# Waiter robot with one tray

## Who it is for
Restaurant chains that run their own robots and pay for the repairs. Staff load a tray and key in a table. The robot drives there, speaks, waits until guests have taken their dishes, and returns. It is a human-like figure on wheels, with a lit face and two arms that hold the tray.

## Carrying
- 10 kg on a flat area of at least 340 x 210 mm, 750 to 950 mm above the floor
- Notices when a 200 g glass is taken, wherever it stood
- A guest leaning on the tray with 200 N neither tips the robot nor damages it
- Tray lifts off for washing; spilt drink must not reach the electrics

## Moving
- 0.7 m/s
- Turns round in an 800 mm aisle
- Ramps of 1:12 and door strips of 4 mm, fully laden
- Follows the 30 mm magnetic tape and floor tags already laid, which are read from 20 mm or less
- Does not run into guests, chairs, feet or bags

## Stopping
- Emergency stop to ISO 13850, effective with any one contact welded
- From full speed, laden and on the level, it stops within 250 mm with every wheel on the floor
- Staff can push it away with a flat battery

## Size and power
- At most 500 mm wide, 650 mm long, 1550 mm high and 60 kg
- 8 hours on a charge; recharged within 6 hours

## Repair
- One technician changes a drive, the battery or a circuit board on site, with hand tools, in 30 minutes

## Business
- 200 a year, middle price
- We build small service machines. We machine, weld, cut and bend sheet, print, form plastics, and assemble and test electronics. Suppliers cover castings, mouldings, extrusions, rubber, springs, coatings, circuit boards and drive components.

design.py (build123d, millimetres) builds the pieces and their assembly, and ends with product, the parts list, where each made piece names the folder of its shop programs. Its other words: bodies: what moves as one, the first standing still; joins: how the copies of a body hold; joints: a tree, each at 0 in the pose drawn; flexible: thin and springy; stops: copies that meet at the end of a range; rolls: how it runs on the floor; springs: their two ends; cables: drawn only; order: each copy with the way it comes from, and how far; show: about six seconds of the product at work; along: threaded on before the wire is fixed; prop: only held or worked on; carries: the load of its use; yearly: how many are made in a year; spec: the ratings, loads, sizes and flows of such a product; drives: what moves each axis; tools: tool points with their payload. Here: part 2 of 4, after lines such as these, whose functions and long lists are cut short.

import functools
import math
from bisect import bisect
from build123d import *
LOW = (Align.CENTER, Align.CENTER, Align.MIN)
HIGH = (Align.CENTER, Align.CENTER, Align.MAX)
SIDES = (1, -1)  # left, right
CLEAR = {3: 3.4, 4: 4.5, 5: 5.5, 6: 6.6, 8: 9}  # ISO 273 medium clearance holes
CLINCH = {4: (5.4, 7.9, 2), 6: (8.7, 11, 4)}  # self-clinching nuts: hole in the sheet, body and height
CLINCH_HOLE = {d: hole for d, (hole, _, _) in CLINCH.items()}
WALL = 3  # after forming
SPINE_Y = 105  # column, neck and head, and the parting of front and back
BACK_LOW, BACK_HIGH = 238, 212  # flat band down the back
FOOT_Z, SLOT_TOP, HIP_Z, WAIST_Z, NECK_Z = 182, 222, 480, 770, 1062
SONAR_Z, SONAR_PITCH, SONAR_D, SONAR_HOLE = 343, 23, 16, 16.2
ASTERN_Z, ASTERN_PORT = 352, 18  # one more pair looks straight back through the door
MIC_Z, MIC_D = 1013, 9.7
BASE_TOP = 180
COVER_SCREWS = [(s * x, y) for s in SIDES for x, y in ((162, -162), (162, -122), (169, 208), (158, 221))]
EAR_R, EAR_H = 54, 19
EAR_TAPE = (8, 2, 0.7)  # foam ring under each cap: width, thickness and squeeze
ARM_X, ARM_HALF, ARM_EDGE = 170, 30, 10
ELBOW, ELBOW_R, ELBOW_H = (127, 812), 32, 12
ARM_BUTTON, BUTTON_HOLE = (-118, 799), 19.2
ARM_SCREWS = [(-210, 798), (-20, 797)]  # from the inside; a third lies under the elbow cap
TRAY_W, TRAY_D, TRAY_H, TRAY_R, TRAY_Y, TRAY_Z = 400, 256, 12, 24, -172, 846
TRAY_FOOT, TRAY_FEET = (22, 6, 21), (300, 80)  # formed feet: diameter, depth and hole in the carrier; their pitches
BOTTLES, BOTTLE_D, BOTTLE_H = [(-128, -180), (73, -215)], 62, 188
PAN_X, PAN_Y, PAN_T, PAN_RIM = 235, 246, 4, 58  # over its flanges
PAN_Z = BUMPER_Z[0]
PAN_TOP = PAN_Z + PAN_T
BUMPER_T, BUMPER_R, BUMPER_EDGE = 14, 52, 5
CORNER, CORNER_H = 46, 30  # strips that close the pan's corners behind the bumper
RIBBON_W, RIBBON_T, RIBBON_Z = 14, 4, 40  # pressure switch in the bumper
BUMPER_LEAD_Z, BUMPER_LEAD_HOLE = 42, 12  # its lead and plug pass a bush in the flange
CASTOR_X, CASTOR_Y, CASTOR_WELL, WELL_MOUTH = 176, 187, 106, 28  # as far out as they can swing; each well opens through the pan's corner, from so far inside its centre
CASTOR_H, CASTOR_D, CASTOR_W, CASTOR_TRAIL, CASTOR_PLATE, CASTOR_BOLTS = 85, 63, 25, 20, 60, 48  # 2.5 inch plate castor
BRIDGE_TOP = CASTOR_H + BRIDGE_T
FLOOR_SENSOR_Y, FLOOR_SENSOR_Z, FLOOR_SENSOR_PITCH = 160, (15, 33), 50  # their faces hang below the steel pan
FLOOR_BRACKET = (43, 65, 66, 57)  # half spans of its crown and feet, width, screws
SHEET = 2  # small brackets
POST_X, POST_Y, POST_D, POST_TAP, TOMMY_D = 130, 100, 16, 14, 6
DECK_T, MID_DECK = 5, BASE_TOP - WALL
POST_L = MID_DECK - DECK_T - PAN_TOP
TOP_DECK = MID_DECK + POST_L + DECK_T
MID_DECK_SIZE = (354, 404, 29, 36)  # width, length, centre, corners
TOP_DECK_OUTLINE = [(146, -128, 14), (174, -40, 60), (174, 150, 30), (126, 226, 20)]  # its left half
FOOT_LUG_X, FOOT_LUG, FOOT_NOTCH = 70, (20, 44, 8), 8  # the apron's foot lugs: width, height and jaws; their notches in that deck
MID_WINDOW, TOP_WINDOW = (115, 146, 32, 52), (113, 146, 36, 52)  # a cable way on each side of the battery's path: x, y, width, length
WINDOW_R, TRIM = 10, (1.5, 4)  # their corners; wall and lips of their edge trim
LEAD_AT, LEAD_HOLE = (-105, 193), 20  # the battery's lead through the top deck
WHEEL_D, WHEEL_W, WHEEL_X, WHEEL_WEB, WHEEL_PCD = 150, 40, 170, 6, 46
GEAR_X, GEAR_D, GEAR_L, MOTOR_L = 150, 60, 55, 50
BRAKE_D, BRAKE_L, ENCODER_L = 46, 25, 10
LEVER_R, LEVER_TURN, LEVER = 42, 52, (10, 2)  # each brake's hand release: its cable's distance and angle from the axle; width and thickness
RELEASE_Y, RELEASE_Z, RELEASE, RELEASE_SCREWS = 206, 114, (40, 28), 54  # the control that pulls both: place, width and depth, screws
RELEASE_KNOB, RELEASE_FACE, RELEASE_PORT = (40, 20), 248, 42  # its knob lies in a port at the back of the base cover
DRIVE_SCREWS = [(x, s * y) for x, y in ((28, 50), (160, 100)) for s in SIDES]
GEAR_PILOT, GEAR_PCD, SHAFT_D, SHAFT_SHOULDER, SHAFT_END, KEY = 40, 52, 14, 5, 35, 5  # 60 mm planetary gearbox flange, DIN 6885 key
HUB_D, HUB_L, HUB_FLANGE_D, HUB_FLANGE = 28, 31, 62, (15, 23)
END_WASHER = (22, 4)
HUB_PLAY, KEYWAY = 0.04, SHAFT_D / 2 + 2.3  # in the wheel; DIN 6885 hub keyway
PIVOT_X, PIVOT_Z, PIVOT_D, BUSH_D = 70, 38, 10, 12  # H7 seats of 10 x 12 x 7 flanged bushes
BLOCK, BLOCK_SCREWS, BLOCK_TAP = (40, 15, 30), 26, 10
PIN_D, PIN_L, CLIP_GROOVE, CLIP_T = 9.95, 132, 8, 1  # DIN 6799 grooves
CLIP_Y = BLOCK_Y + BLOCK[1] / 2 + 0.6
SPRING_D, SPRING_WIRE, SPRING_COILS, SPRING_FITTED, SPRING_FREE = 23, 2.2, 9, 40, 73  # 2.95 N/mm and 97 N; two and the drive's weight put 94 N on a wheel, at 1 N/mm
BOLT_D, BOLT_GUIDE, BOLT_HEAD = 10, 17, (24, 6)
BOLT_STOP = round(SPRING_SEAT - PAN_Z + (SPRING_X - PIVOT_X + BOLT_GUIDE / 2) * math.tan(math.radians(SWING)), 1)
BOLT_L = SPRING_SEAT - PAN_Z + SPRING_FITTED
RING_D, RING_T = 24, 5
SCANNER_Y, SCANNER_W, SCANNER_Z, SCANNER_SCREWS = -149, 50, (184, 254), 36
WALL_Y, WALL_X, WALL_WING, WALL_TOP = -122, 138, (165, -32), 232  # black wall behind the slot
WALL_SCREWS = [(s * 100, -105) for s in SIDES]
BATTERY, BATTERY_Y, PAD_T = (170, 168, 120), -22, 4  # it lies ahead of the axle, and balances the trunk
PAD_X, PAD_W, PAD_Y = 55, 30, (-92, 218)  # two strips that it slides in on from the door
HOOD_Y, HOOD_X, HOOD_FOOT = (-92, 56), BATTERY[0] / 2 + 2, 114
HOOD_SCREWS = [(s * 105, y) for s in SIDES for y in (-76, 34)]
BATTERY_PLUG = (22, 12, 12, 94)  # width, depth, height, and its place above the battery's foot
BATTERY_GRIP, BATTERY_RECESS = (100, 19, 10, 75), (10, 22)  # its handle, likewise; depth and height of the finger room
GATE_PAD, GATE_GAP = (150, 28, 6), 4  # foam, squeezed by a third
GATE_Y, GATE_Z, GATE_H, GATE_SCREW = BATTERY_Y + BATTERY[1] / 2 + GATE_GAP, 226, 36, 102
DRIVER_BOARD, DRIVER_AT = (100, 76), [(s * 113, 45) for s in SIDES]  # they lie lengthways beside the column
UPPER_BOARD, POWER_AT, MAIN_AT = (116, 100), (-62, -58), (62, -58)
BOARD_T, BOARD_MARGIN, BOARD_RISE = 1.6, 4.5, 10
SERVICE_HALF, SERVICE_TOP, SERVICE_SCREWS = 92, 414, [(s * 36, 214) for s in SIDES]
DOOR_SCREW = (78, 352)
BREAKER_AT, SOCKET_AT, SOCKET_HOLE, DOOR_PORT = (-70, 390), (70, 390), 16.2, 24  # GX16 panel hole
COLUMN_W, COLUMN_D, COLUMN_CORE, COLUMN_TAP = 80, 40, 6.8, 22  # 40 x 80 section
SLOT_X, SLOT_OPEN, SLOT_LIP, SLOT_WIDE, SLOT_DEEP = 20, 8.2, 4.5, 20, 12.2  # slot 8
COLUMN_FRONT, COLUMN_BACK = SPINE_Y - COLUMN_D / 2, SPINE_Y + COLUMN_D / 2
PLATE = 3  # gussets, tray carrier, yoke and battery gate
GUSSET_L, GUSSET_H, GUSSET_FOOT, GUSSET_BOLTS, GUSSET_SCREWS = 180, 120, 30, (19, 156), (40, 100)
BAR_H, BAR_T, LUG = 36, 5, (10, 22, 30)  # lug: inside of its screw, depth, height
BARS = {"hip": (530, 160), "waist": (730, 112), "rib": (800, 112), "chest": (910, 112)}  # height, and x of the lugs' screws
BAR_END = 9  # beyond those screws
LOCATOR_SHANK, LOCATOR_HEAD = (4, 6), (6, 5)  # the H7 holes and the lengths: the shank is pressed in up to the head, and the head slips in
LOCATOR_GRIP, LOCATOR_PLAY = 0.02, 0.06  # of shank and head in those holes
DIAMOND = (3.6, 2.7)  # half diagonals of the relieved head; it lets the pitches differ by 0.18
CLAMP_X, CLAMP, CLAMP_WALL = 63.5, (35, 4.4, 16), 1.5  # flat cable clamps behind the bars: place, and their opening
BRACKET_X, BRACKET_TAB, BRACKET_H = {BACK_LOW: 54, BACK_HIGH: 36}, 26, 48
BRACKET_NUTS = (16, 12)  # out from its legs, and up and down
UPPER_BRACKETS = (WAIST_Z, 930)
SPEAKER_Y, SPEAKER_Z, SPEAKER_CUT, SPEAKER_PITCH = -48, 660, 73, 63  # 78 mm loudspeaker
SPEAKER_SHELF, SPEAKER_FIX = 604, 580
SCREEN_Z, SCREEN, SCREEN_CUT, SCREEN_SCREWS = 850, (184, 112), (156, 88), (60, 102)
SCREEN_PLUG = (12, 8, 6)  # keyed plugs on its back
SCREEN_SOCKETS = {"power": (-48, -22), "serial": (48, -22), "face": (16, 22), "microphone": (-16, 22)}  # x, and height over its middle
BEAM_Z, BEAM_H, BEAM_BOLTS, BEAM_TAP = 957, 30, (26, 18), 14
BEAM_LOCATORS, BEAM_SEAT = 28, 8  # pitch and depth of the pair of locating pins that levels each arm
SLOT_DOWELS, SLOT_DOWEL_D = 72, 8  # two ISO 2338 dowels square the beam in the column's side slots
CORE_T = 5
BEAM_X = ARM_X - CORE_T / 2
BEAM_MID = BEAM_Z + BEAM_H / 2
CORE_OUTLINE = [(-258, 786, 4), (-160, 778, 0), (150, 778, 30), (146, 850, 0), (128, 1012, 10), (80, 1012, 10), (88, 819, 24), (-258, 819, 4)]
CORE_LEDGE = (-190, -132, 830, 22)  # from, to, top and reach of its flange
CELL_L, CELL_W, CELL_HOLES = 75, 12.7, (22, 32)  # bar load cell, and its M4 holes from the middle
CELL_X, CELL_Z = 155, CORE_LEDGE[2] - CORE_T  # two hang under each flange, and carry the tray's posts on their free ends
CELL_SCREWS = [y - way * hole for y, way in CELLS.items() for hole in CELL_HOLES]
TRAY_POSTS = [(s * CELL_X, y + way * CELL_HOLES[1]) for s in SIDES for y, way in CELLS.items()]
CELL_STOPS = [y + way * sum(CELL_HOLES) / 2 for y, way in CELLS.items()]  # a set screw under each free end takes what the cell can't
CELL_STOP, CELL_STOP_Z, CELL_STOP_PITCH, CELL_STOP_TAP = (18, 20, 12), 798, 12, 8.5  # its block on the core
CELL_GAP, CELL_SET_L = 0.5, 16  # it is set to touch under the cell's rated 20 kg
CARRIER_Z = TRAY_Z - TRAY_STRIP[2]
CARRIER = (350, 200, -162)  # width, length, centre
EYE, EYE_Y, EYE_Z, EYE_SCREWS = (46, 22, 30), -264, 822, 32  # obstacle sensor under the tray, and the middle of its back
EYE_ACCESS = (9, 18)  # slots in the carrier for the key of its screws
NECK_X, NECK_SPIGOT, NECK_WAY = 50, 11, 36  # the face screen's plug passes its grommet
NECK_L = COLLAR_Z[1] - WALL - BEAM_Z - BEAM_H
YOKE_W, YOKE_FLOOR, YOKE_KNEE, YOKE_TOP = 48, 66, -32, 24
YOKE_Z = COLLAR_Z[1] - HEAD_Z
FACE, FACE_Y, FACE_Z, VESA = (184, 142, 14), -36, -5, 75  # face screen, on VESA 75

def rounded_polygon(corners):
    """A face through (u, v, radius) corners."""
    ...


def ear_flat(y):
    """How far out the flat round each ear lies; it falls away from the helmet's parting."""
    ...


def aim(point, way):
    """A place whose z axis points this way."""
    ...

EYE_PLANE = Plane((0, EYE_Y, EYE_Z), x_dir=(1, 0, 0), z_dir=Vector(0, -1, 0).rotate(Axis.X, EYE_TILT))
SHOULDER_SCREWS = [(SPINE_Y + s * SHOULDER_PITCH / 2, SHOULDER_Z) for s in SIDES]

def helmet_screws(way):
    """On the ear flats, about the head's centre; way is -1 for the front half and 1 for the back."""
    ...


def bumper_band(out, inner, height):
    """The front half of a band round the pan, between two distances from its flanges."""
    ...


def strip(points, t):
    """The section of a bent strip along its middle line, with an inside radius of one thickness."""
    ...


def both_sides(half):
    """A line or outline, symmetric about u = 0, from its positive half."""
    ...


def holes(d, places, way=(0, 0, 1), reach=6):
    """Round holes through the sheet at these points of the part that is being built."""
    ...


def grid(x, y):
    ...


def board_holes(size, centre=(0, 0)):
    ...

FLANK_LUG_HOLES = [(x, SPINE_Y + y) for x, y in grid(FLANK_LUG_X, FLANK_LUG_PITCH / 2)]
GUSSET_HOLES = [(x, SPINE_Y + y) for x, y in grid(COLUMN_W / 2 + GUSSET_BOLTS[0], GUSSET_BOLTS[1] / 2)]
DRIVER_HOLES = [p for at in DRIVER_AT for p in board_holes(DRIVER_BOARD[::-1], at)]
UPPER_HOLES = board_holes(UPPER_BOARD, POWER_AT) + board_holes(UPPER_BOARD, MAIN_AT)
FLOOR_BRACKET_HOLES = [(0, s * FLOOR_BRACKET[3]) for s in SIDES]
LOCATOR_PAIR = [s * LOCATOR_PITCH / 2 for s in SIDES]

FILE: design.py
def make_floor_sensor_bracket():
    crown, foot, width, _ = FLOOR_BRACKET
    top, sole = FLOOR_SENSOR_Z[1] + SHEET / 2, PAN_Z - SHEET / 2
    with BuildPart() as bracket:
        extrude(Plane.YZ * strip(both_sides([(crown - SHEET / 2, top), (crown - SHEET / 2, sole), (foot, sole)]), SHEET), amount=width / 2, both=True)
        with Locations(*FLOOR_BRACKET_HOLES), Locations((0, 0, sole)):
            Hole(CLEAR[4] / 2)
        with GridLocations(FLOOR_SENSOR_PITCH, 0, 2, 1):
            Hole(CLEAR[4] / 2)
        Hole(8)  # lead and plug
    return bracket.part


def deck(outline, window, drillings):
    x, y, width, length = window
    with BuildPart() as plate:
        with BuildSketch():
            add(outline)
            with Locations(*both_sides([(x, y)])):
                RectangleRounded(width, length, WINDOW_R, mode=Mode.SUBTRACT)
            for d, places in [(CLEAR[6], grid(POST_X, POST_Y)), *drillings]:
                with Locations(*places):
                    Circle(d / 2, mode=Mode.SUBTRACT)
        extrude(amount=DECK_T)
    return plate.part


def make_middle_deck():
    width, length, centre, corner = MID_DECK_SIZE
    outline = rounded_polygon(both_sides([(width / 2, centre - length / 2, corner), (width / 2, centre + length / 2, corner)]))
    return deck(outline, MID_WINDOW, [(4, COVER_SCREWS + WALL_SCREWS + HOOD_SCREWS)])


def make_top_deck():
    edge, half = TOP_DECK_OUTLINE[0][1], FOOT_LUG[0] / 2 + 0.2
    notch = [(FOOT_LUG_X - half, edge, 3), (FOOT_LUG_X - half, edge + FOOT_NOTCH, 0), (FOOT_LUG_X + half, edge + FOOT_NOTCH, 0), (FOOT_LUG_X + half, edge, 3)]
    return deck(rounded_polygon(both_sides(notch + TOP_DECK_OUTLINE)), TOP_WINDOW,
                [(CLEAR[8], [(s * SLOT_X, SPINE_Y) for s in SIDES]), (CLEAR[6], GUSSET_HOLES), (LEAD_HOLE, [LEAD_AT]), (4, FLANK_LUG_HOLES + SERVICE_SCREWS), (3, UPPER_HOLES + DRIVER_HOLES)])


def make_scanner_wall():
    y, foot, roof, low = WALL_Y + SHEET / 2, MID_DECK + SHEET / 2, SCANNER_Z[1] + SHEET / 2, BASE_TOP + 3
    with BuildPart() as wall:
        extrude(Plane.XY.offset(low) * strip(both_sides([(WALL_X, y), WALL_WING]), SHEET), amount=WALL_TOP - low)
        extrude(Plane.YZ * strip([(y, low + 1), (y, foot), (y + 25, foot)], SHEET), amount=WALL_SCREWS[0][0] + 12, both=True)
        extrude(Plane.YZ * strip([(y, WALL_TOP - 1), (y, roof), (SCANNER_Y - 14, roof)], SHEET), amount=SCANNER_W / 2 + 3, both=True)
        add(holes(CLEAR[4], [(*p, foot) for p in WALL_SCREWS]), mode=Mode.SUBTRACT)
        add(holes(CLEAR[3], [(s * SCANNER_SCREWS / 2, SCANNER_Y, roof) for s in SIDES]), mode=Mode.SUBTRACT)
        add(holes(12, [(0, y, SCANNER_Z[1] - 18)], (0, 1, 0)), mode=Mode.SUBTRACT)  # the scanner's lead
    return wall.part


def make_battery_hood():
    (front, back), side = HOOD_Y, HOOD_X - SHEET / 2 + 1
    top, sole, stop = MID_DECK + PAD_T + BATTERY[2] + 1.5 * SHEET, MID_DECK + SHEET / 2, BATTERY_Y - BATTERY[1] / 2 - SHEET / 2
    with BuildPart() as hood:
        extrude(Plane.XZ.offset(-back) * strip(both_sides([(side, top), (side, sole), (HOOD_FOOT, sole)]), SHEET), amount=back - front)
        for s in SIDES:  # a stop in front, and an ear for the gate behind
            extrude(Plane.XY.offset(GATE_Z) * strip([(s * side, front + 1), (s * side, stop), (s * (side - 20), stop)], SHEET), amount=GATE_H / 2, both=True)
            ear = GATE_Y - SHEET / 2
            extrude(Plane.XY.offset(GATE_Z) * strip([(s * side, back - 1), (s * side, ear), (s * (GATE_SCREW + 8), ear)], SHEET), amount=GATE_H / 2, both=True)
        add(holes(CLEAR[4], [(*p, sole) for p in HOOD_SCREWS]), mode=Mode.SUBTRACT)
        add(holes(CLINCH_HOLE[4], [(s * GATE_SCREW, GATE_Y, GATE_Z) for s in SIDES], (0, 1, 0)), mode=Mode.SUBTRACT)
    return hood.part


def flat_bar(length, height, t, drillings):
    with BuildPart() as bar:
        with BuildSketch():
            RectangleRounded(length, height, 5)
            for d, pitch in drillings:
                with GridLocations(pitch, 0, 2, 1):
                    Circle(d / 2, mode=Mode.SUBTRACT)
        extrude(amount=t)
    return bar.part


def make_battery_gate():
    return flat_bar(2 * GATE_SCREW + 16, GATE_H, PLATE, [(CLEAR[4], 2 * GATE_SCREW)])


def make_gate_pad():
    return flat_bar(*GATE_PAD, [])


def cross_bar(level):
    x = BARS[level][1]
    with BuildPart() as bar:
        add(flat_bar(2 * (x + BAR_END), BAR_H, BAR_T, [(CLEAR[6], 2 * SLOT_X), (CLEAR[4], 2 * x)]))
        add(holes(LOCATOR_HEAD[0], [(0, y, 0) for y in LOCATOR_PAIR]), mode=Mode.SUBTRACT)
    return bar.part


def make_hip_bar():
    return cross_bar("hip")


def make_chest_bar():
    return cross_bar("chest")


def make_battery_pad():
    return flat_bar(PAD_W, PAD_Y[1] - PAD_Y[0], PAD_T, [])


def make_service_panel():
    y, foot = BACK_LOW - WALL - SHEET / 2, TOP_DECK + SHEET / 2
    with BuildPart() as panel:
        extrude(Plane.YZ * strip([(SERVICE_SCREWS[0][1] - 9, foot), (y, foot), (y, SERVICE_TOP)], SHEET), amount=SERVICE_HALF, both=True)
        add(holes(CLEAR[4], [(*p, foot) for p in SERVICE_SCREWS]), mode=Mode.SUBTRACT)
        add(holes(CLINCH_HOLE[4], [(s * DOOR_SCREW[0], y, DOOR_SCREW[1]) for s in SIDES], (0, 1, 0)), mode=Mode.SUBTRACT)
        add(holes(SOCKET_HOLE, [(x, y, z) for x, z in (BREAKER_AT, SOCKET_AT)], (0, 1, 0)), mode=Mode.SUBTRACT)
        add(holes(SONAR_HOLE, [(s * SONAR_PITCH / 2, y, ASTERN_Z) for s in SIDES], (0, 1, 0)), mode=Mode.SUBTRACT)
    return panel.part


def make_gusset():
    half = GUSSET_L / 2
    with BuildPart() as gusset:
        extrude(Plane.XZ * strip([(PLATE / 2, GUSSET_H), (PLATE / 2, PLATE / 2), (GUSSET_FOOT, PLATE / 2)], PLATE), amount=half, both=True)
        outline = rounded_polygon(both_sides([(half, -1, 0), (half, 22, 8), (COLUMN_D / 2 - 2, GUSSET_H, 8)]))
        extrude(Plane.YZ * outline, amount=50, both=True, mode=Mode.INTERSECT)
        add(holes(CLEAR[6], [(0, 0, z) for z in GUSSET_SCREWS], (1, 0, 0)), mode=Mode.SUBTRACT)
        add(holes(CLEAR[6], [(GUSSET_BOLTS[0], s * GUSSET_BOLTS[1] / 2, 0) for s in SIDES]), mode=Mode.SUBTRACT)
    return gusset.part


def bracket_nuts(back):
    return grid(BRACKET_X[back] + BRACKET_NUTS[0], BRACKET_NUTS[1])


def back_bracket(back):
    """A hat from the column to the inside of the back shells; y = 0 lies on the column."""
    top, leg = back - WALL - COLUMN_BACK - SHEET / 2, BRACKET_X[back] - SHEET / 2
    with BuildPart() as bracket:
        extrude(strip(both_sides([(leg, SHEET / 2), (leg, top), (BRACKET_X[back] + BRACKET_TAB, top)]), SHEET), amount=BRACKET_H / 2, both=True)
        add(holes(CLEAR[6], [(s * SLOT_X, 0, 0) for s in SIDES], (0, 1, 0)), mode=Mode.SUBTRACT)
        add(holes(LOCATOR_HEAD[0], [(0, 0, z) for z in LOCATOR_PAIR], (0, 1, 0)), mode=Mode.SUBTRACT)
        add(holes(CLINCH_HOLE[4], [(x, top, z) for x, z in bracket_nuts(back)], (0, 1, 0)), mode=Mode.SUBTRACT)
    return bracket.part


def make_hip_bracket():
    return back_bracket(BACK_LOW)


def make_chest_bracket():
    return back_bracket(BACK_HIGH)


def make_speaker_bracket():
    face, foot, half = SPEAKER_Y + SHEET / 2, COLUMN_FRONT - SHEET / 2, SPEAKER_CUT / 2 + 8
    with BuildPart() as bracket:
        section = strip([(foot, SPEAKER_FIX - 16), (foot, SPEAKER_SHELF), (face, SPEAKER_SHELF), (face, SPEAKER_Z + half)], SHEET)
        extrude(Plane.YZ * section, amount=half, both=True)
        add(holes(CLEAR[6], [(s * SLOT_X, foot, SPEAKER_FIX) for s in SIDES], (0, 1, 0)), mode=Mode.SUBTRACT)
        add(holes(SPEAKER_CUT, [(0, face, SPEAKER_Z)], (0, 1, 0)), mode=Mode.SUBTRACT)
        add(holes(CLEAR[3], [(x, face, SPEAKER_Z + z) for x, z in grid(SPEAKER_PITCH / 2, SPEAKER_PITCH / 2)], (0, 1, 0)), mode=Mode.SUBTRACT)
    return bracket.part


CELL_STOP_SCREWS = [(y + s * CELL_STOP_PITCH / 2, CELL_STOP_Z) for y in CELL_STOPS for s in SIDES]


def make_left_arm_core():
    start, end, top, reach = CORE_LEDGE
    with BuildPart() as core:
        extrude(Plane.YZ * rounded_polygon(CORE_OUTLINE), amount=CORE_T / 2, both=True)
        ledge = strip([(0, top - 3 * CORE_T), (0, top - CORE_T / 2), (-reach, top - CORE_T / 2)], CORE_T)
        extrude(Plane.XZ.offset(-end) * ledge, amount=end - start)
        add(holes(CLEAR[4], [(CELL_X - ARM_X, y, top) for y in CELL_SCREWS]), mode=Mode.SUBTRACT)
        add(holes(CLEAR[4], [(0, *p) for p in (ELBOW, *ARM_SCREWS, *SHOULDER_SCREWS, *CELL_STOP_SCREWS)], (1, 0, 0)), mode=Mode.SUBTRACT)
        add(holes(LOCATOR_HEAD[0], [(0, SPINE_Y + s * BEAM_LOCATORS / 2, BEAM_MID) for s in SIDES], (1, 0, 0)), mode=Mode.SUBTRACT)
        with BuildSketch(Plane.YZ):
            with Locations((SPINE_Y, BEAM_MID)), GridLocations(*BEAM_BOLTS, 2, 2):
                Circle(CLEAR[6] / 2)
            with Locations(ARM_BUTTON):  # room for the button's tail
                SlotOverall(30, 22)
        extrude(amount=CORE_T, both=True, mode=Mode.SUBTRACT)
    return core.part


def make_right_arm_core():
    return mirror(make_left_arm_core(), Plane.YZ)


def make_tray_carrier():
    """Its nose is folded back under it, and tilts the obstacle sensor."""
    width, length, centre = CARRIER
    middle, tail = CARRIER_Z - PLATE / 2, centre + length / 2 + 2.5 * PLATE
    seat, up, back = EYE_PLANE.offset(-PLATE / 2).origin, EYE_PLANE.y_dir, -EYE_PLANE.z_dir
    knee, tip, key = seat + up * ((middle - seat.Z) / up.Z), seat - up * 14, seat + back * ((middle - seat.Z) / back.Z)
    with BuildPart() as carrier:
        with BuildSketch(Plane.XY.offset(CARRIER_Z - PLATE)):
            with Locations((0, centre)):
                RectangleRounded(width, length, 16)
        extrude(amount=PLATE)
        extrude(Plane.YZ * strip([(centre, middle), (knee.Y, middle), (tip.Y, tip.Z)], PLATE), amount=EYE[0] / 2, both=True)
        extrude(Plane.YZ * strip([(centre, middle), (tail, middle), (tail, middle - 20)], PLATE), amount=ARM_X - ARM_HALF - 8, both=True)
        with BuildSketch(Plane.XY.offset(middle)):
            with Locations(*TRAY_POSTS):
                Circle(CLEAR[4] / 2)
            with Locations((0, TRAY_Y)), GridLocations(*TRAY_FEET, 2, 2):
                Circle(TRAY_FOOT[2] / 2)
            with Locations((0, key.Y)), GridLocations(EYE_SCREWS, 0, 2, 1):
                SlotOverall(EYE_ACCESS[1], EYE_ACCESS[0], rotation=90)
        extrude(amount=PLATE, both=True, mode=Mode.SUBTRACT)
        add(holes(CLEAR[4], [seat + (s * EYE_SCREWS / 2, 0, 0) for s in SIDES], back, PLATE) + holes(10, [seat], back, PLATE), mode=Mode.SUBTRACT)
    return carrier.part


YOKE_X = ear_flat(YOKE_W / 2) - WALL


def neck_holes(z):
    return holes(NECK_WAY, [(0, 0, z)]) + holes(CLEAR[6], [(s * NECK_X, 0, z) for s in SIDES])


def make_head_yoke():
    floor, ear = YOKE_Z + PLATE / 2, YOKE_X - PLATE / 2
    with BuildPart() as yoke:
        extrude(Plane.XZ * strip(both_sides([(YOKE_FLOOR, floor), (ear, YOKE_KNEE), (ear, YOKE_TOP)]), PLATE), amount=YOKE_W / 2, both=True)
        add(neck_holes(floor), mode=Mode.SUBTRACT)
        with Locations(*helmet_screws(1), *helmet_screws(-1)):
            Cylinder(CLINCH_HOLE[4] / 2, 6 * WALL, mode=Mode.SUBTRACT)
    return yoke.part


def make_face_bracket():
    floor, y = YOKE_Z + PLATE + SHEET / 2, FACE_Y + SHEET / 2
    with BuildPart() as bracket:
        extrude(Plane.YZ * strip([(24, floor), (y, floor), (y, FACE_Z + VESA / 2 + 10)], SHEET), amount=NECK_X + 10, both=True)
        add(neck_holes(floor), mode=Mode.SUBTRACT)
        add(holes(CLEAR[4], [(x, y, FACE_Z + z) for x, z in grid(VESA / 2, VESA / 2)], (0, 1, 0)), mode=Mode.SUBTRACT)
        add(holes(48, [(0, y, FACE_Z)], (0, 1, 0)), mode=Mode.SUBTRACT)  # the screen's plug
    return bracket.part


# ================================================================ Sawn and turned pieces

def column_section():
    """The outline and the voids of the 40 x 80 section."""
    w, d, neck = COLUMN_W / 2, COLUMN_D / 2, SLOT_WIDE / 2 - (SLOT_DEEP - SLOT_LIP - 2)
    slot = [(SLOT_OPEN / 2, 0), (SLOT_OPEN / 2, SLOT_LIP), (SLOT_WIDE / 2, SLOT_LIP), (SLOT_WIDE / 2, SLOT_LIP + 2), (neck, SLOT_DEEP)]
    slot = [(-u, v) for u, v in slot] + slot[::-1]
    half = [(-w + 1.5, -d)] + [(x + u, v - d) for x in (-SLOT_X, SLOT_X) for u, v in slot] + [(w - 1.5, -d), (w, 1.5 - d)] + [(w - v, u) for u, v in slot] + [(w, d - 1.5)]
    quarter = [(SLOT_DEEP, neck), (SLOT_LIP + 2, SLOT_WIDE / 2), (SLOT_LIP + 2, d - 3)]
    centre = both_sides([(x, -y) for x, y in quarter[::-1]] + quarter)
    corners = [[(x + u, y + v) for u, v in both_sides([(2.2, -2.2), (2.2, 2.2)])] for x, y in grid(w - 4.7, d - 4.7)]
    return half + [(-x, -y) for x, y in half], [centre, *corners]


COLUMN_LOCATORS = {face: [(0, SPINE_Y + face * COLUMN_D / 2, z + up) for z in levels for up in LOCATOR_PAIR]
                   for face, levels in ((-1, [z for z, _ in BARS.values()]), (1, (HIP_Z, *UPPER_BRACKETS)))}


def make_column():
    outline, voids = column_section()
    length = BEAM_Z - TOP_DECK
    with BuildPart() as column:
        with BuildSketch():
            add(rounded_polygon([(*p, 0) for p in outline]))
            for void in voids:
                add(rounded_polygon([(*p, 0) for p in void]), mode=Mode.SUBTRACT)
            with GridLocations(2 * SLOT_X, 0, 2, 1):
                Circle(COLUMN_CORE / 2, mode=Mode.SUBTRACT)
        extrude(amount=length)
        with Locations((0, 0, 0), (0, 0, length)), GridLocations(2 * SLOT_X, 0, 2, 1):
            Cylinder(4, 2 * COLUMN_TAP, mode=Mode.SUBTRACT)  # M8
        add(holes(LOCATOR_SHANK[0], [(x, y - SPINE_Y, z - TOP_DECK) for points in COLUMN_LOCATORS.values() for x, y, z in points], (0, 1, 0)), mode=Mode.SUBTRACT)
    return column.part


def blind_hole(d, depth, drill, beyond):
    """A tapped or reamed hole that goes down from z = 0, with its drill's hole and point beyond it."""
    core, floor = drill / 2, -depth - beyond
    with BuildPart(mode=Mode.PRIVATE) as hole:
        with BuildSketch(Plane.XZ):
            Polygon((0, 0), (0, floor - 0.6 * core), (core, floor), (core, -depth), (d / 2, -depth), (d / 2, 0), align=None)
        revolve(axis=Axis.Z)
    return hole.part


def tapped_hole(d, pitch, depth):
    return blind_hole(d, depth, round(d - pitch + 0.01, 1), 3 * pitch)


def make_shoulder_beam():
    thread, seat = tapped_hole(6, 1, BEAM_TAP), blind_hole(LOCATOR_SHANK[0], BEAM_SEAT, LOCATOR_SHANK[0] - 0.3, 0.5)
    with BuildPart() as beam:
        Box(2 * BEAM_X, COLUMN_D, BEAM_H)
        for d, pitch in ((CLEAR[8], 2 * SLOT_X), (SLOT_DOWEL_D, SLOT_DOWELS), (CLEAR[6], 2 * NECK_X)):
            with GridLocations(pitch, 0, 2, 1):
                Hole(d / 2)
        add([aim((s * BEAM_X, y, z), (s, 0, 0)) * thread for s in SIDES for y, z in grid(BEAM_BOLTS[0] / 2, BEAM_BOLTS[1] / 2)], mode=Mode.SUBTRACT)
        add([aim((x, y, 0), (x, 0, 0)) * seat for x, y in grid(BEAM_X, BEAM_LOCATORS / 2)], mode=Mode.SUBTRACT)
    return beam.part


def make_pivot_block():
    thread = tapped_hole(5, 0.8, BLOCK_TAP)
    with BuildPart() as block:
        Box(*BLOCK, align=LOW)
        with Locations(aim((0, 0, PIVOT_Z - PAN_Z), (0, 1, 0))):
            Cylinder(PIVOT_D / 2, BLOCK[1], mode=Mode.SUBTRACT)
        chamfer(block.edges().filter_by(GeomType.CIRCLE), 0.5)
        add([aim((s * BLOCK_SCREWS / 2, 0, 0), (0, 0, -1)) * thread for s in SIDES], mode=Mode.SUBTRACT)
    return block.part


def make_cell_stop():
    """Its face x = 0 lies on the arm's core."""
    thread = tapped_hole(4, 0.7, CELL_STOP_TAP)
    with BuildPart() as block:
        Box(*CELL_STOP, align=(Align.MAX, Align.CENTER, Align.CENTER))
        add([aim((0, s * CELL_STOP_PITCH / 2, 0), (1, 0, 0)) * thread for s in SIDES], mode=Mode.SUBTRACT)
        with Locations((CELL_X - BEAM_X, 0, 0)):
            Hole(2.5)  # M5, for the set screw
    return block.part


def turned(profile, threads=()):
    """A piece revolved about z through (diameter, z) points, with blind M6 threads at (z, way out)."""
    thread = tapped_hole(6, 1, POST_TAP)
    with BuildPart() as part:
        with BuildSketch(Plane.XZ):
            with BuildLine():
                Polyline(*[(d / 2, z) for d, z in profile], close=True)
            make_face()
        revolve(axis=Axis.Z)
        for z, way in threads:
            add(aim((0, 0, z), (0, 0, way)) * thread, mode=Mode.SUBTRACT)
    return part.part


def post(length, tip):
    """A post that is tapped at both ends and tightened by a tommy bar; tip is the profile beyond its upper shoulder."""
    with BuildPart() as part:
        add(turned([(0, 0), (POST_D - 1, 0), (POST_D, 0.5), (POST_D, length - 0.5), (POST_D - 1, length), *tip], [(0, -1), (tip[-1][1], 1)]))
        with Locations(aim((0, 0, length / 2), (0, 1, 0))):
            Cylinder(TOMMY_D / 2, 2 * POST_D, mode=Mode.SUBTRACT)
    return part.part


def make_deck_post():
    return post(POST_L, [(0, POST_L)])


def make_neck_post():
    top = NECK_L + WALL
    return post(NECK_L, [(NECK_SPIGOT, NECK_L), (NECK_SPIGOT, top - 0.5), (NECK_SPIGOT - 1, top), (0, top)])


def make_spring_bolt():
    head, top = BOLT_HEAD[0], BOLT_L + BOLT_HEAD[1]
    with BuildPart() as bolt:
        add(turned([(0, 0), (BOLT_D - 1, 0), (BOLT_D, 0.5), (BOLT_D, BOLT_STOP), (BOLT_GUIDE, BOLT_STOP), (BOLT_GUIDE, BOLT_L), (head - 1, BOLT_L),
                    (head, BOLT_L + 0.5), (head, top - 0.5), (head - 1, top), (0, top)], [(0, -1)]))
        with Locations((0, 0, top)), GridLocations(head - 8, 0, 2, 1):  # for a pin spanner
            Cylinder(1.5, 8, mode=Mode.SUBTRACT)
            with Locations((0, 0, -4)):
                Cone(0, 1.5, 0.9, align=HIGH, mode=Mode.SUBTRACT)
    return bolt.part


def make_pivot_pin():
    groove = CLIP_Y + CLIP_T + 0.05
    half = [(PIN_D, CLIP_Y), (CLIP_GROOVE, CLIP_Y), (CLIP_GROOVE, groove), (PIN_D, groove), (PIN_D, PIN_L / 2 - 0.5), (PIN_D - 1, PIN_L / 2), (0, PIN_L / 2)]
    return turned([(d, -z) for d, z in half[::-1]] + half)


def make_wheel_hub():
    low, high = HUB_FLANGE
    pilot = HUB_D - HUB_PLAY
    with BuildPart() as hub:
        add(turned([(SHAFT_D + 1, 0), (HUB_D - 1, 0), (HUB_D, 0.5), (HUB_D, low), (HUB_FLANGE_D - 1, low), (HUB_FLANGE_D, low + 0.5), (HUB_FLANGE_D, high - 0.5),
                    (HUB_FLANGE_D - 1, high), (pilot, high), (pilot, HUB_L - 1), (pilot - 2, HUB_L), (SHAFT_D + 1, HUB_L), (SHAFT_D, HUB_L - 0.5), (SHAFT_D, 0.5)]))
        Box(KEYWAY, KEY, HUB_L, align=(Align.MIN, Align.CENTER, Align.MIN), mode=Mode.SUBTRACT)
        with PolarLocations(WHEEL_PCD / 2, 4, 45):
            Hole(2.5)
    return hub.part


def ring(outside, inside, height):
    with BuildPart() as part:
        Cylinder(outside / 2, height, align=LOW)
        Hole(inside / 2)
    return part.part


def make_suspension_spring():
    return ring(SPRING_D, SPRING_D - 2 * SPRING_WIRE, SPRING_FITTED)


def make_ear_tape():
    return ring(2 * EAR_R - 1, 2 * EAR_R - 1 - 2 * EAR_TAPE[0], EAR_TAPE[1])


def make_end_washer():
    return ring(END_WASHER[0], CLEAR[5], END_WASHER[1])


def make_stop_ring():
    return ring(RING_D, BOLT_D + 0.2, RING_T)


# ================================================================ Circuit boards

def bare_board(size):
    with BuildPart() as board:
        with BuildSketch():
            Rectangle(*size)
            with Locations(*board_holes(size)):
                Circle(1.6, mode=Mode.SUBTRACT)
        extrude(amount=BOARD_T)
    return board.part


def make_driver_board():
    return bare_board(DRIVER_BOARD)


def make_power_board():
    return bare_board(UPPER_BOARD)


def make_main_board():
    return bare_board(UPPER_BOARD)


# ================================================================ Bought parts

def make_gearbox():
    with BuildPart() as box:
        Cylinder(GEAR_D / 2, GEAR_L, align=HIGH)
        with BuildSketch(Plane.XY.offset(-GEAR_L)):  # motor flange
            RectangleRounded(GEAR_D, GEAR_D, 7)
        extrude(amount=16)
        Cylinder(GEAR_PILOT / 2, 3, align=LOW)
        Cylinder(8.55, 40, mode=Mode.SUBTRACT)
        with PolarLocations(GEAR_PCD / 2, 4, 45):
            Cylinder(2.5, 10, align=HIGH, mode=Mode.SUBTRACT)
    return box.part


def make_drive_motor():
    with BuildPart() as motor:
        with BuildSketch(Plane.XY.offset(-GEAR_L)):
            RectangleRounded(GEAR_D - 1, GEAR_D - 1, 12)
        extrude(amount=-MOTOR_L)
        with Locations((0, GEAR_D / 2, 14 - GEAR_L - MOTOR_L)):
            Box(22, 12, 14)  # keyed plug: phases
    return motor.part


def motor_tail(start, length, plug):
    """A can on the motor's rear shaft, with its keyed plug on top."""
    with BuildPart() as can:
        with Locations((0, 0, -start - length / 2)):
            Cylinder(BRAKE_D / 2, length)
            with Locations((0, BRAKE_D / 2, 0)):
                Box(plug, 12, 6)
    return can.part


def make_motor_brake():
    width, thick = LEVER
    with BuildPart() as brake:
        add(motor_tail(GEAR_L + MOTOR_L, BRAKE_L, 8))
        for depth, eye in ((2, 5.2), (BRAKE_L - 2 - thick, 2)):  # the anchor of the release cable's sheath, and the lever that its wire pulls
            with BuildSketch(Plane.XY.offset(-GEAR_L - MOTOR_L - depth).rotated((0, 0, LEVER_TURN))):
                SlotCenterPoint((LEVER_R / 2, 0), (LEVER_R, 0), width)
                with Locations((LEVER_R, 0)):
                    Circle(eye / 2, mode=Mode.SUBTRACT)
            extrude(amount=-thick)
    return brake.part


def make_release_control():
    """It stands on z = 0 with its spindle towards +y; a cable leaves it on each side."""
    (width, depth), axis = RELEASE, RELEASE_Z - BRIDGE_TOP
    with BuildPart() as control:
        add(flat_bar(RELEASE_SCREWS + 12, depth, PLATE, [(CLEAR[4], RELEASE_SCREWS)]))
        with BuildSketch(Plane.XZ):
            Rectangle(width, axis, align=(Align.CENTER, Align.MIN))
            with Locations((0, axis)):
                Circle(width / 2)
        extrude(amount=depth / 2, both=True)
        with Locations(aim((0, 0, axis), (0, 1, 0))):
            Cylinder(6, RELEASE_FACE - RELEASE_KNOB[1] - RELEASE_Y, align=LOW)
        with Locations((0, -depth / 2, axis)):
            Box(10, 12, 6)  # keyed plug of its switch
    return control.part


def make_release_knob():
    """A dished knob with a bar to grip; its face lies on z = 0."""
    across, deep = RELEASE_KNOB
    with BuildPart() as knob:
        Cylinder(across / 2, deep, align=HIGH)
        with BuildSketch():
            Circle(across / 2 - 1.5)
            Rectangle(across, 5, mode=Mode.SUBTRACT)
        extrude(amount=4 - deep, mode=Mode.SUBTRACT)
    return knob.part


def make_motor_encoder():
    return motor_tail(GEAR_L + MOTOR_L + BRAKE_L, ENCODER_L, 18)


def make_gearbox_shaft():
    with BuildPart() as shaft:
        with Locations((0, 0, SHAFT_SHOULDER)):
            Cylinder(8.5, SHAFT_SHOULDER + 19.9, align=HIGH)
        Cylinder(SHAFT_D / 2 - 0.01, SHAFT_END, align=LOW)
        chamfer(shaft.edges().group_by(Axis.Z)[-1], 0.5)
        with BuildSketch(Plane((0, SHAFT_D / 2 - 3, 20), x_dir=(0, 0, 1), z_dir=(0, 1, 0))):
            SlotOverall(20, KEY)
        extrude(amount=KEY, mode=Mode.SUBTRACT)
        with Locations((0, 0, SHAFT_END)):
            Cylinder(2.5, 12.5, align=HIGH, mode=Mode.SUBTRACT)
    return shaft.part


def make_key():
    with BuildPart() as key:
        with BuildSketch():
            SlotOverall(20, KEY)
        extrude(amount=KEY)
    return key.part

def make_wheel_centre():
    """z = 0 is the face that seats on the hub."""
    near = GEAR_X + SHAFT_SHOULDER + HUB_FLANGE[1] - (WHEEL_X - WHEEL_W / 2)
    rim, far = WHEEL_D - 24, WHEEL_W - near
    with BuildPart() as wheel:
        add(turned([(HUB_D, 0), (rim - 12, 0), (rim - 8, -near), (rim, -near), (rim, far), (rim - 8, far), (rim - 12, WHEEL_WEB), (HUB_D, WHEEL_WEB)]))
        with PolarLocations(WHEEL_PCD / 2, 4, 45):
            Hole(CLEAR[5] / 2)
        with PolarLocations(43, 8, 22.5):
            Hole(9)
    return wheel.part


def make_wheel_tyre():
    with BuildPart() as tyre:
        Cylinder(WHEEL_D / 2, WHEEL_W)
        fillet(tyre.edges().filter_by(GeomType.CIRCLE), 7)
        Hole(WHEEL_D / 2 - 12)
    return tyre.part


def make_castor_plate():
    with BuildPart() as plate:
        with BuildSketch():
            RectangleRounded(CASTOR_PLATE, CASTOR_PLATE, 5)
            with GridLocations(CASTOR_BOLTS, CASTOR_BOLTS, 2, 2):
                Circle(3.1, mode=Mode.SUBTRACT)
        extrude(amount=-2)
        add(turned([(0, -2), (29, -2), (37, -5.9), (8, -5.9), (8, -12.1), (12, -12.1), (9, -14), (0, -14)]))  # upper race and king pin
    return plate.part


CASTOR_AXLE = (-CASTOR_TRAIL, 0, CASTOR_D / 2 - CASTOR_H)


def make_castor_fork():
    x, _, z = CASTOR_AXLE
    leg = CASTOR_W / 2 + 2.5
    with BuildPart() as fork:
        extrude(Plane.YZ * strip(both_sides([(leg, -11), (leg, -CASTOR_H)]), 2), amount=CASTOR_D, both=True)
        side = rounded_polygon([(20, -9, 0), (-20, -9, 0), (x - 11, z - 9, 7), (x + 7, z - 9, 7), (20, -20, 0)])
        extrude(Plane.XZ * side, amount=CASTOR_D, both=True, mode=Mode.INTERSECT)
        add(turned([(0, -10), (40, -10), (37, -6), (0, -6)]))  # lower race
        Cylinder(4.1, 30, mode=Mode.SUBTRACT)
        with Locations(aim(CASTOR_AXLE, (0, 1, 0))):
            Cylinder(3, 2 * leg + 7)
    return fork.part


def make_castor_wheel():
    with BuildPart() as wheel:
        with Locations(aim(CASTOR_AXLE, (0, 1, 0))):
            Cylinder(CASTOR_D / 2, CASTOR_W)
        fillet(wheel.edges().filter_by(GeomType.CIRCLE), 6)
        with Locations(aim(CASTOR_AXLE, (0, 1, 0))):
            Cylinder(9, CASTOR_W + 2.6)
            Cylinder(3.1, 2 * CASTOR_W, mode=Mode.SUBTRACT)
    return wheel.part


def make_pivot_bush():
    return turned([(PIVOT_D + 0.04, 1), (18, 1), (18, 0), (BUSH_D, 0), (BUSH_D, -5.2), (BUSH_D - 0.9, -6), (PIVOT_D + 0.04, -6)])


def make_pin_clip():
    with BuildPart() as clip:
        with BuildSketch():
            Circle(8)
            Circle(CLIP_GROOVE / 2, mode=Mode.SUBTRACT)
            Rectangle(20, 0.8 * CLIP_GROOVE, align=(Align.MIN, Align.CENTER), mode=Mode.SUBTRACT)
        extrude(amount=CLIP_T)
    return clip.part


def case(size, corner, tapped=(), d=4, depth=7):
    """The housing of a unit: it is fixed by its face z = 0, which has the tapped holes, and lies above it."""
    with BuildPart() as part:
        with BuildSketch():
            RectangleRounded(size[0], size[1], corner)
        extrude(amount=size[2])
        if tapped:
            with Locations(*tapped):
                Cylinder(d / 2, depth, align=LOW, mode=Mode.SUBTRACT)
    return part.part


pair = lambda pitch: [(s * pitch / 2, 0) for s in SIDES]
FLOOR_SENSOR_H = FLOOR_SENSOR_Z[1] - FLOOR_SENSOR_Z[0]


def make_guide_sensor():
    return case((88, 25, FLOOR_SENSOR_H), 2, pair(FLOOR_SENSOR_PITCH))


def make_tag_reader():
    return case((66, 40, FLOOR_SENSOR_H), 6, pair(FLOOR_SENSOR_PITCH))


def make_laser_scanner():
    height = SCANNER_Z[1] - SCANNER_Z[0]
    with BuildPart() as scanner:
        add(case((SCANNER_W, SCANNER_W, 34), 4, pair(SCANNER_SCREWS), 3))
        add(turned([(0, 34), (SCANNER_W - 1, 34), (SCANNER_W - 1, 42), (SCANNER_W - 6, height - 8), (SCANNER_W - 6, height), (0, height)]))  # window
    return scanner.part


def make_battery():
    with BuildPart() as battery:
        Box(*BATTERY, align=LOW)
        fillet(battery.edges(), 4)
        with Locations((0, BATTERY[1] / 2, BATTERY_PLUG[3])):
            Box(*BATTERY_PLUG[:3], align=(Align.CENTER, Align.MIN, Align.CENTER))  # keyed plug, towards the door
        width, reach, high, z = BATTERY_GRIP
        with Locations((0, BATTERY[1] / 2, z)):
            Box(width - 16, 2 * BATTERY_RECESS[0], BATTERY_RECESS[1], mode=Mode.SUBTRACT)
        with BuildSketch(Plane.XY.offset(z)), Locations((0, BATTERY[1] / 2)):  # handle
            RectangleRounded(width, 2 * reach, 10)
            RectangleRounded(width - 16, 2 * reach - 10, 4, mode=Mode.SUBTRACT)
        extrude(amount=high / 2, both=True)
    return battery.part


def make_ranger():
    """The transducers' faces lie on z = 0."""
    with BuildPart() as ranger:
        with GridLocations(SONAR_PITCH, 0, 2, 1):
            Cylinder(SONAR_D / 2, 12, align=HIGH)
            Cylinder(SONAR_D / 2 - 1, 0.6, align=HIGH, mode=Mode.SUBTRACT)
        with Locations((0, 0, -12)):
            Box(43, 19, BOARD_T, align=HIGH)
            Box(12, 6, 8, align=HIGH)  # keyed plug
    return ranger.part


def make_obstacle_sensor():
    with BuildPart() as sensor:
        add(case((EYE[0], EYE[2], EYE[1]), 6, pair(EYE_SCREWS)))
        with Locations((0, 0, EYE[1])), GridLocations(22, 0, 2, 1):
            Cylinder(7, 2, mode=Mode.SUBTRACT)  # lenses
    return sensor.part


def make_load_cell():
    """It lies along y, under z = 0."""
    with BuildPart() as cell:
        Box(CELL_W, CELL_L, CELL_W, align=HIGH)
        with BuildSketch(Plane.YZ), Locations((0, -CELL_W / 2)), GridLocations(8, 0, 2, 1):  # the gauges lie over these bores
            Circle(5)
        extrude(amount=CELL_W, both=True, mode=Mode.SUBTRACT)
        with Locations(*[(0, s * y) for s in SIDES for y in CELL_HOLES]):
            Hole(2)
    return cell.part


def make_microphone():
    return turned([(0, 0), (MIC_D, 0), (MIC_D, -6), (0, -6)])


def make_ribbon_switch():
    return bumper_band(RIBBON_T, 0, RIBBON_W)


def make_loudspeaker():
    with BuildPart() as speaker:
        with BuildSketch():
            RectangleRounded(78, 78, 10)
            with GridLocations(SPEAKER_PITCH, SPEAKER_PITCH, 2, 2):
                Circle(1.8, mode=Mode.SUBTRACT)
            Circle(34, mode=Mode.SUBTRACT)
        extrude(amount=1)
        add(turned([(0, -9), (20, -13), (58, 1), (63, 3), (68, 1), (SPEAKER_CUT - 1, 1), (SPEAKER_CUT - 1, 0), (54, -20), (50, -20), (50, -34), (0, -34)]))  # cone, basket, magnet
    return speaker.part


def make_touch_screen():
    with BuildPart() as screen:
        add(case((*SCREEN, 9), 8, grid(SCREEN_SCREWS[0] / 2, SCREEN_SCREWS[1] / 2), 3, 6))
        with Locations((0, 0, 9)):
            Box(154, 86, 1.6, mode=Mode.SUBTRACT)  # glass
        with BuildSketch():
            RectangleRounded(SCREEN_CUT[0] - 2, SCREEN_CUT[1] - 2, 5)
        extrude(amount=-28)
        with Locations(*[(-x, up, -28) for x, up in SCREEN_SOCKETS.values()]):
            Box(*SCREEN_PLUG, align=HIGH)
    return screen.part


def make_face_screen():
    with BuildPart() as screen:
        add(case(FACE, 6, grid(VESA / 2, VESA / 2)))
        with Locations((0, 0, FACE[2])):
            Box(162, 122, 1.6, mode=Mode.SUBTRACT)  # glass
        Box(24, 10, 8, align=HIGH)  # keyed plug
    return screen.part


def make_stop_body():
    return turned([(0, 6), (18.2, 6), (18.2, 11), (29.5, 11), (29.5, 0), (22, 0), (22, -13), (0, -13)])


def make_stop_head():
    with BuildPart() as head:
        add(turned([(0, 10), (18, 10), (18, 20), (40, 20), (40, 39), (0, 39)]))
        fillet(head.edges().group_by(Axis.Z)[-1], 9)
    return head.part


def make_stop_contacts():
    with BuildPart() as contacts:
        with Locations((0, 0, -13)):
            Box(29.5, 29.5, 6, align=HIGH)
            Box(20, 38, 34, align=HIGH)
            Box(12, 8, 42, align=HIGH)  # keyed plug
    return contacts.part


def push_button():
    with BuildPart() as button:
        add(turned([(0, 2.3), (14.5, 2.3), (14.5, 1.6), (15.3, 1.6), (15.3, 2), (20.5, 2), (22, 0.8), (22, 0), (19, 0), (19, -16), (17, -16), (17, -30), (0, -30)]))
        with Locations((0, 0, -30)):
            Box(12, 8, 7, align=HIGH)  # keyed plug
    return button.part


def make_arm_button():
    return push_button()


def make_power_button():
    return push_button()


def make_reset_button():
    return push_button()


def make_breaker():
    with BuildPart() as breaker:
        add(turned([(0, 15), (9, 15), (9, 9), (16, 9), (16, 0), (0, 0)]))  # neck and button
        Box(22, 34, 38, align=HIGH)
    return breaker.part


def make_charge_socket():
    return turned([(0, 2), (13.2, 2), (13.2, 11.5), (16, 11.5), (16, 0), (19, 0), (19, -2.5), (16, -2.5), (16, -7.5), (10, -7.5), (10, -12), (0, -12)])


def grommet(hole, groove):
    return turned([(hole - 8, 2), (hole + 5, 2), (hole + 6, 0), (hole, 0), (hole, -groove), (hole + 3, -groove), (hole - 1, -groove - 3), (hole - 8, -groove - 3)])


def make_neck_grommet():
    return grommet(NECK_WAY, SHEET + PLATE + WALL)


def make_deck_grommet():
    return grommet(LEAD_HOLE, DECK_T)


def make_lead_bush():
    """It ends flush with the outside of the flange, under the ribbon switch."""
    hole = BUMPER_LEAD_HOLE
    return turned([(hole - 2.5, 1.5), (hole + 3, 1.5), (hole + 3, 0), (hole, 0), (hole, 0.7 - PAN_T), (hole - 1, 0.2 - PAN_T), (hole - 2.5, 0.2 - PAN_T)])


def edge_trim(window):
    """A U section that runs round a window of a deck."""
    (wall, lip), (_, _, width, length) = TRIM, window
    with BuildPart() as trim:
        for z, high, out in ((-wall, wall, lip), (0, DECK_T, 0), (DECK_T, wall, lip)):
            with BuildSketch(Plane.XY.offset(z)):
                for grow, mode in ((out, Mode.ADD), (-wall, Mode.SUBTRACT)):
                    RectangleRounded(width + 2 * grow, length + 2 * grow, WINDOW_R + grow, mode=mode)
            extrude(amount=high)
    return trim.part


def make_lower_edge_trim():
    return edge_trim(MID_WINDOW)


def make_upper_edge_trim():
    return edge_trim(TOP_WINDOW)


def make_cable_clamp():
    """As it is when snapped shut."""
    width, depth, height = CLAMP
    with BuildPart() as clamp:
        with BuildSketch():
            RectangleRounded(width + 2 * CLAMP_WALL, depth + 2 * CLAMP_WALL, 1)
            Rectangle(width, depth, mode=Mode.SUBTRACT)
        extrude(amount=height / 2, both=True)
    return clamp.part


def make_deck_stud():
    return turned([(0, 0), (4.8, 0), (6, -0.6), (6, -24.4), (4.8, -25), (0, -25)])


def make_bottle():
    return turned([(0, 0), (BOTTLE_D - 8, 0), (BOTTLE_D, 5), (BOTTLE_D, BOTTLE_H - 58), (BOTTLE_D - 6, BOTTLE_H - 44), (BOTTLE_D - 22, BOTTLE_H - 27), (32, BOTTLE_H - 22),
                   (32, BOTTLE_H - 17), (37, BOTTLE_H - 17), (37, BOTTLE_H - 1), (35, BOTTLE_H), (0, BOTTLE_H)])


def hexagon(flats, height, bore, bore_depth=None, stud=0):
    """A nut, or with a stud a standoff, standing on z = 0."""
    with BuildPart() as part:
        with BuildSketch():
            RegularPolygon(flats / 2, 6, major_radius=False)
        extrude(amount=height)
        with Locations((0, 0, height)):
            Cylinder(bore / 2, bore_depth or height, align=HIGH, mode=Mode.SUBTRACT)
        if stud:
            Cylinder(bore / 2, stud, align=HIGH)
    return part.part


def make_slot_nut():
    with BuildPart() as nut:
        section = rounded_polygon([(u, v, 0) for u, v in both_sides([(4.35, -6.4), (6.75, -4), (6.75, 0), (3.9, 0), (3.9, 1.2)])])
        extrude(Plane.YZ.offset(-8) * section, amount=22)
        with Locations((11.6, 0, -5.95)):
            Sphere(1.75)  # sprung ball
        Hole(3)
    return nut.part


def make_clinch_nut(d):
    shank, across, high = CLINCH[d]
    return turned([(d, -0.9), (shank, -0.9), (shank, 0), (across, 0), (across, high), (d, high)])


def make_insert():
    return turned([(4, 0), (5, 0), (5, -8), (4, -8)])


def make_dowel(d, length):
    """ISO 2338."""
    return turned([(0, 0), (0.8 * d, 0), (d, 0.1 * d), (d, length - 0.1 * d), (0.8 * d, length), (0, length)])


def make_locating_pin():
    """The shoulder under its head lies on z = 0; the head ends in a lead-in of 30 degrees."""
    (seat, length), (hole, high) = LOCATOR_SHANK, LOCATOR_HEAD
    shank, head = seat + LOCATOR_GRIP, hole - LOCATOR_PLAY
    return turned([(0, -length), (shank - 0.8, -length), (shank, 0.4 - length), (shank, 0), (head, 0), (head, high - 1.7), (head - 2, high), (0, high)])


def make_diamond_pin():
    """Its head bears only along x."""
    along, across = DIAMOND
    with BuildPart() as pin:
        add(make_locating_pin())
        with BuildSketch():
            Polygon((along, 0), (0, across), (-along, 0), (0, -across), align=None)
        extrude(amount=2 * LOCATOR_HEAD[1], both=True, mode=Mode.INTERSECT)
    return pin.part


def make_set_screw():
    """ISO 4026 M5."""
    with BuildPart() as screw:
        add(turned([(0, 0), (5, 0), (5, 0.8 - CELL_SET_L), (3.4, -CELL_SET_L), (0, -CELL_SET_L)]))
        with BuildSketch():
            RegularPolygon(1.25, 6, major_radius=False)
        extrude(amount=-3, mode=Mode.SUBTRACT)
    return screw.part


def make_screw(standard, d, length):
    """ISO 4762 socket cap or ISO 7380 button head screw."""
    shank = [(0, -length), (0.8 * d, -length), (d, 0.1 * d - length), (d, 0)]
    if standard == "ISO4762":
        across, high, key = {5: 8.5, 6: 10, 8: 13}[d], d, {5: 4, 6: 5, 8: 6}[d]
        head = [(across, 0), (across, 0.9 * d), (0.9 * across, d)]
    else:
        across, high, key = {3: 5.7, 4: 7.6, 5: 9.5, 6: 10.5}[d], 0.55 * d, {3: 2, 4: 2.5, 5: 3, 6: 4}[d]
        head = [(across, 0), (across, 0.15 * high), (0.8 * across, 0.65 * high), (0.5 * across, high)]
    with BuildPart() as screw:
        add(turned(shank + head + [(0, high)]))
        with BuildSketch(Plane.XY.offset(high)):
            RegularPolygon(key / 2, 6, major_radius=False)
        extrude(amount=-0.45 * d, mode=Mode.SUBTRACT)
    return screw.part


# ================================================================ Where each copy stands

UP, DOWN, AHEAD, BEHIND, LEFT, RIGHT = (0, 0, 1), (0, 0, -1), (0, -1, 0), (0, 1, 0), (1, 0, 0), (-1, 0, 0)
SIDE_NAME = {1: "left", -1: "right"}
SCREW_NAME = {"ISO4762": "Socket screw", "ISO7380": "Button screw"}
PLACES, SCREWS = {}, {}


def put(piece, *places):
    """Stands copies of a piece at these places, and gives their names."""
    stood = PLACES.setdefault(piece, [])
    stood += [p.location if isinstance(p, Plane) else p for p in places or [Location()]]
    return [f"{piece}-{k + 1}" for k in range(len(stood) - max(len(places), 1), len(stood))]


def screws(standard, d, length, places):
    piece = f"{SCREW_NAME[standard]} M{d}x{length}"
    SCREWS[piece] = (standard, d, length)
    return put(piece, *places)


def level(points, z, way=UP):
    return [aim((x, y, z), way) for x, y in points]


def upright(points, y, way):
    return [aim((x, y, z), way) for x, z in points]


def cover_screws(places):
    return screws("ISO7380", 4, 8, places)


def slot_fixing(points, face, t):
    """Slot nuts behind these points of a column face, and their screws through a plate of thickness t."""
    nuts = put("Slot nut", *[Plane(Vector(p) - Vector(face) * SLOT_LIP, x_dir=UP, z_dir=face) for p in points])
    return nuts, screws("ISO7380", 6, {SHEET: 12, PLATE: 14, BAR_T: 16}[t], [aim(Vector(p) + Vector(face) * t, face) for p in points])


def column_row(z, y):
    return [(s * SLOT_X, y, z) for s in SIDES]


def step(names, way, travel):
    return {"put": names, "from": list(way), "travel": travel}


def group(name, steps, way, travel):
    return [{"group": name, "steps": steps}, step(["@" + name], way, travel)]


def each(names, places, travel, way=1):
    """One step for each copy, along the z axis of its place."""
    return [step([n], tuple(p.z_dir * way), travel) for n, p in zip(names, places)]


ORDER, JOINS, BODIES, JOINTS, STOPS, SPRINGS, DRIVES, WHEELS = [], [], {"chassis": []}, [], [], [], [], []


def clinched(host, d, *sides):
    """Steps that press self-clinching nuts into a sheet piece, one for each list of places that face the same way."""
    steps = [{"put": host}]
    for places in sides:
        nuts = put(f"Clinch nut M{d}", *places)
        JOINS.extend([n, host[0], "press"] for n in nuts)
        steps.append(step(nuts, tuple(Plane(places[0]).z_dir), 6))
    return steps


def dowels(host, d, length, proud, points, way):
    """The step that presses dowels into a face at these points, until they stand so far proud of it."""
    pins = put(f"Dowel {d}x{length}", *[aim(Vector(p) + Vector(way) * (proud - length), way) for p in points])
    JOINS.extend([n, host[0], "press"] for n in pins)
    return step(pins, way, length + 5)


def locators(host, points, way):
    """The step that presses a round and a diamond pin into a face at each pair of these points; the diamond's lands lie across the pair."""
    lands = (Vector(points[1]) - Vector(points[0])).cross(Vector(way))
    pins = [n for k, piece in enumerate(("Locating pin", "Diamond pin")) for n in put(piece, *[Plane(p, x_dir=lands, z_dir=way) for p in points[k::2]])]
    JOINS.extend([n, host[0], "press"] for n in pins)
    return step(pins, way, LOCATOR_SHANK[1] + 5)


def bonded(shell, names, places, travel=25):
    """Steps that bond small parts into a shell from its inside."""
    JOINS.extend([n, shell[0], "glue"] for n in names)
    return each(names, places, travel, -1)


def castor_bolts(x, y):
    return [(x + u, y + v) for u, v in grid(CASTOR_BOLTS / 2, CASTOR_BOLTS / 2)]


# Chassis: the corner strips are MIG welded between the pan's flanges, and the bridges are tabbed and welded onto their top edge
pan = put("Chassis pan")
ORDER += clinched(pan, 6, level(both_sides(DRIVE_SCREWS), PAN_TOP))
for x, y in grid(PAN_X - BUMPER_R + BUMPER_T, PAN_Y - BUMPER_R + BUMPER_T):
    corner = put("Pan corner", Pos(x, y, PAN_RIM - CORNER_H) * Rot(0, 0, 90 * (math.degrees(math.atan2(y, x)) // 90)))
    JOINS.append([corner[0], pan[0], "weld"])
    ORDER.append(step(corner, UP, 60))
for y in (CASTOR_Y, -CASTOR_Y):
    bridge = put("Castor bridge", Pos(0, y, 0))
    JOINS.append([bridge[0], pan[0], "weld"])
    ORDER += group(f"{'rear' if y > 0 else 'front'} bridge", clinched(bridge, 6, level(both_sides(castor_bolts(CASTOR_X, y)), BRIDGE_TOP)), UP, 60)
for s in SIDES:
    bush = put("Lead bush", aim((0, s * (PAN_Y - PAN_T), BUMPER_LEAD_Z), (0, -s, 0)))
    JOINS.append([bush[0], pan[0], "press"])
    ORDER.append(step(bush, (0, -s, 0), 10))

for x, y in grid(CASTOR_X, CASTOR_Y):
    name, at = f"{'rear' if y > 0 else 'front'} {SIDE_NAME[round(x / CASTOR_X)]} castor", Pos(x, y, CASTOR_H) * Rot(0, 0, -90)
    top, fork, wheel = (put(piece, at) for piece in ("Castor plate", "Castor fork", "Castor wheel"))
    BODIES.update({f"{name} fork": fork, f"{name} wheel": wheel})
    JOINTS += [{"name": f"{name} swivel", "type": "hinge", "on": "chassis", "moves": f"{name} fork", "at": [x, y, CASTOR_H], "axis": UP},
               {"name": f"{name} roll", "type": "hinge", "on": f"{name} fork", "moves": f"{name} wheel", "at": [x, y + CASTOR_TRAIL, CASTOR_D / 2], "axis": LEFT}]
    WHEELS.append([f"{name} roll", wheel[0]])
    bolts = screws("ISO4762", 6, 12, level(castor_bolts(x, y), CASTOR_H - 2, DOWN))
    ORDER += [step(top + fork + wheel, DOWN, CASTOR_H + 10), step(bolts, DOWN, CASTOR_H)]
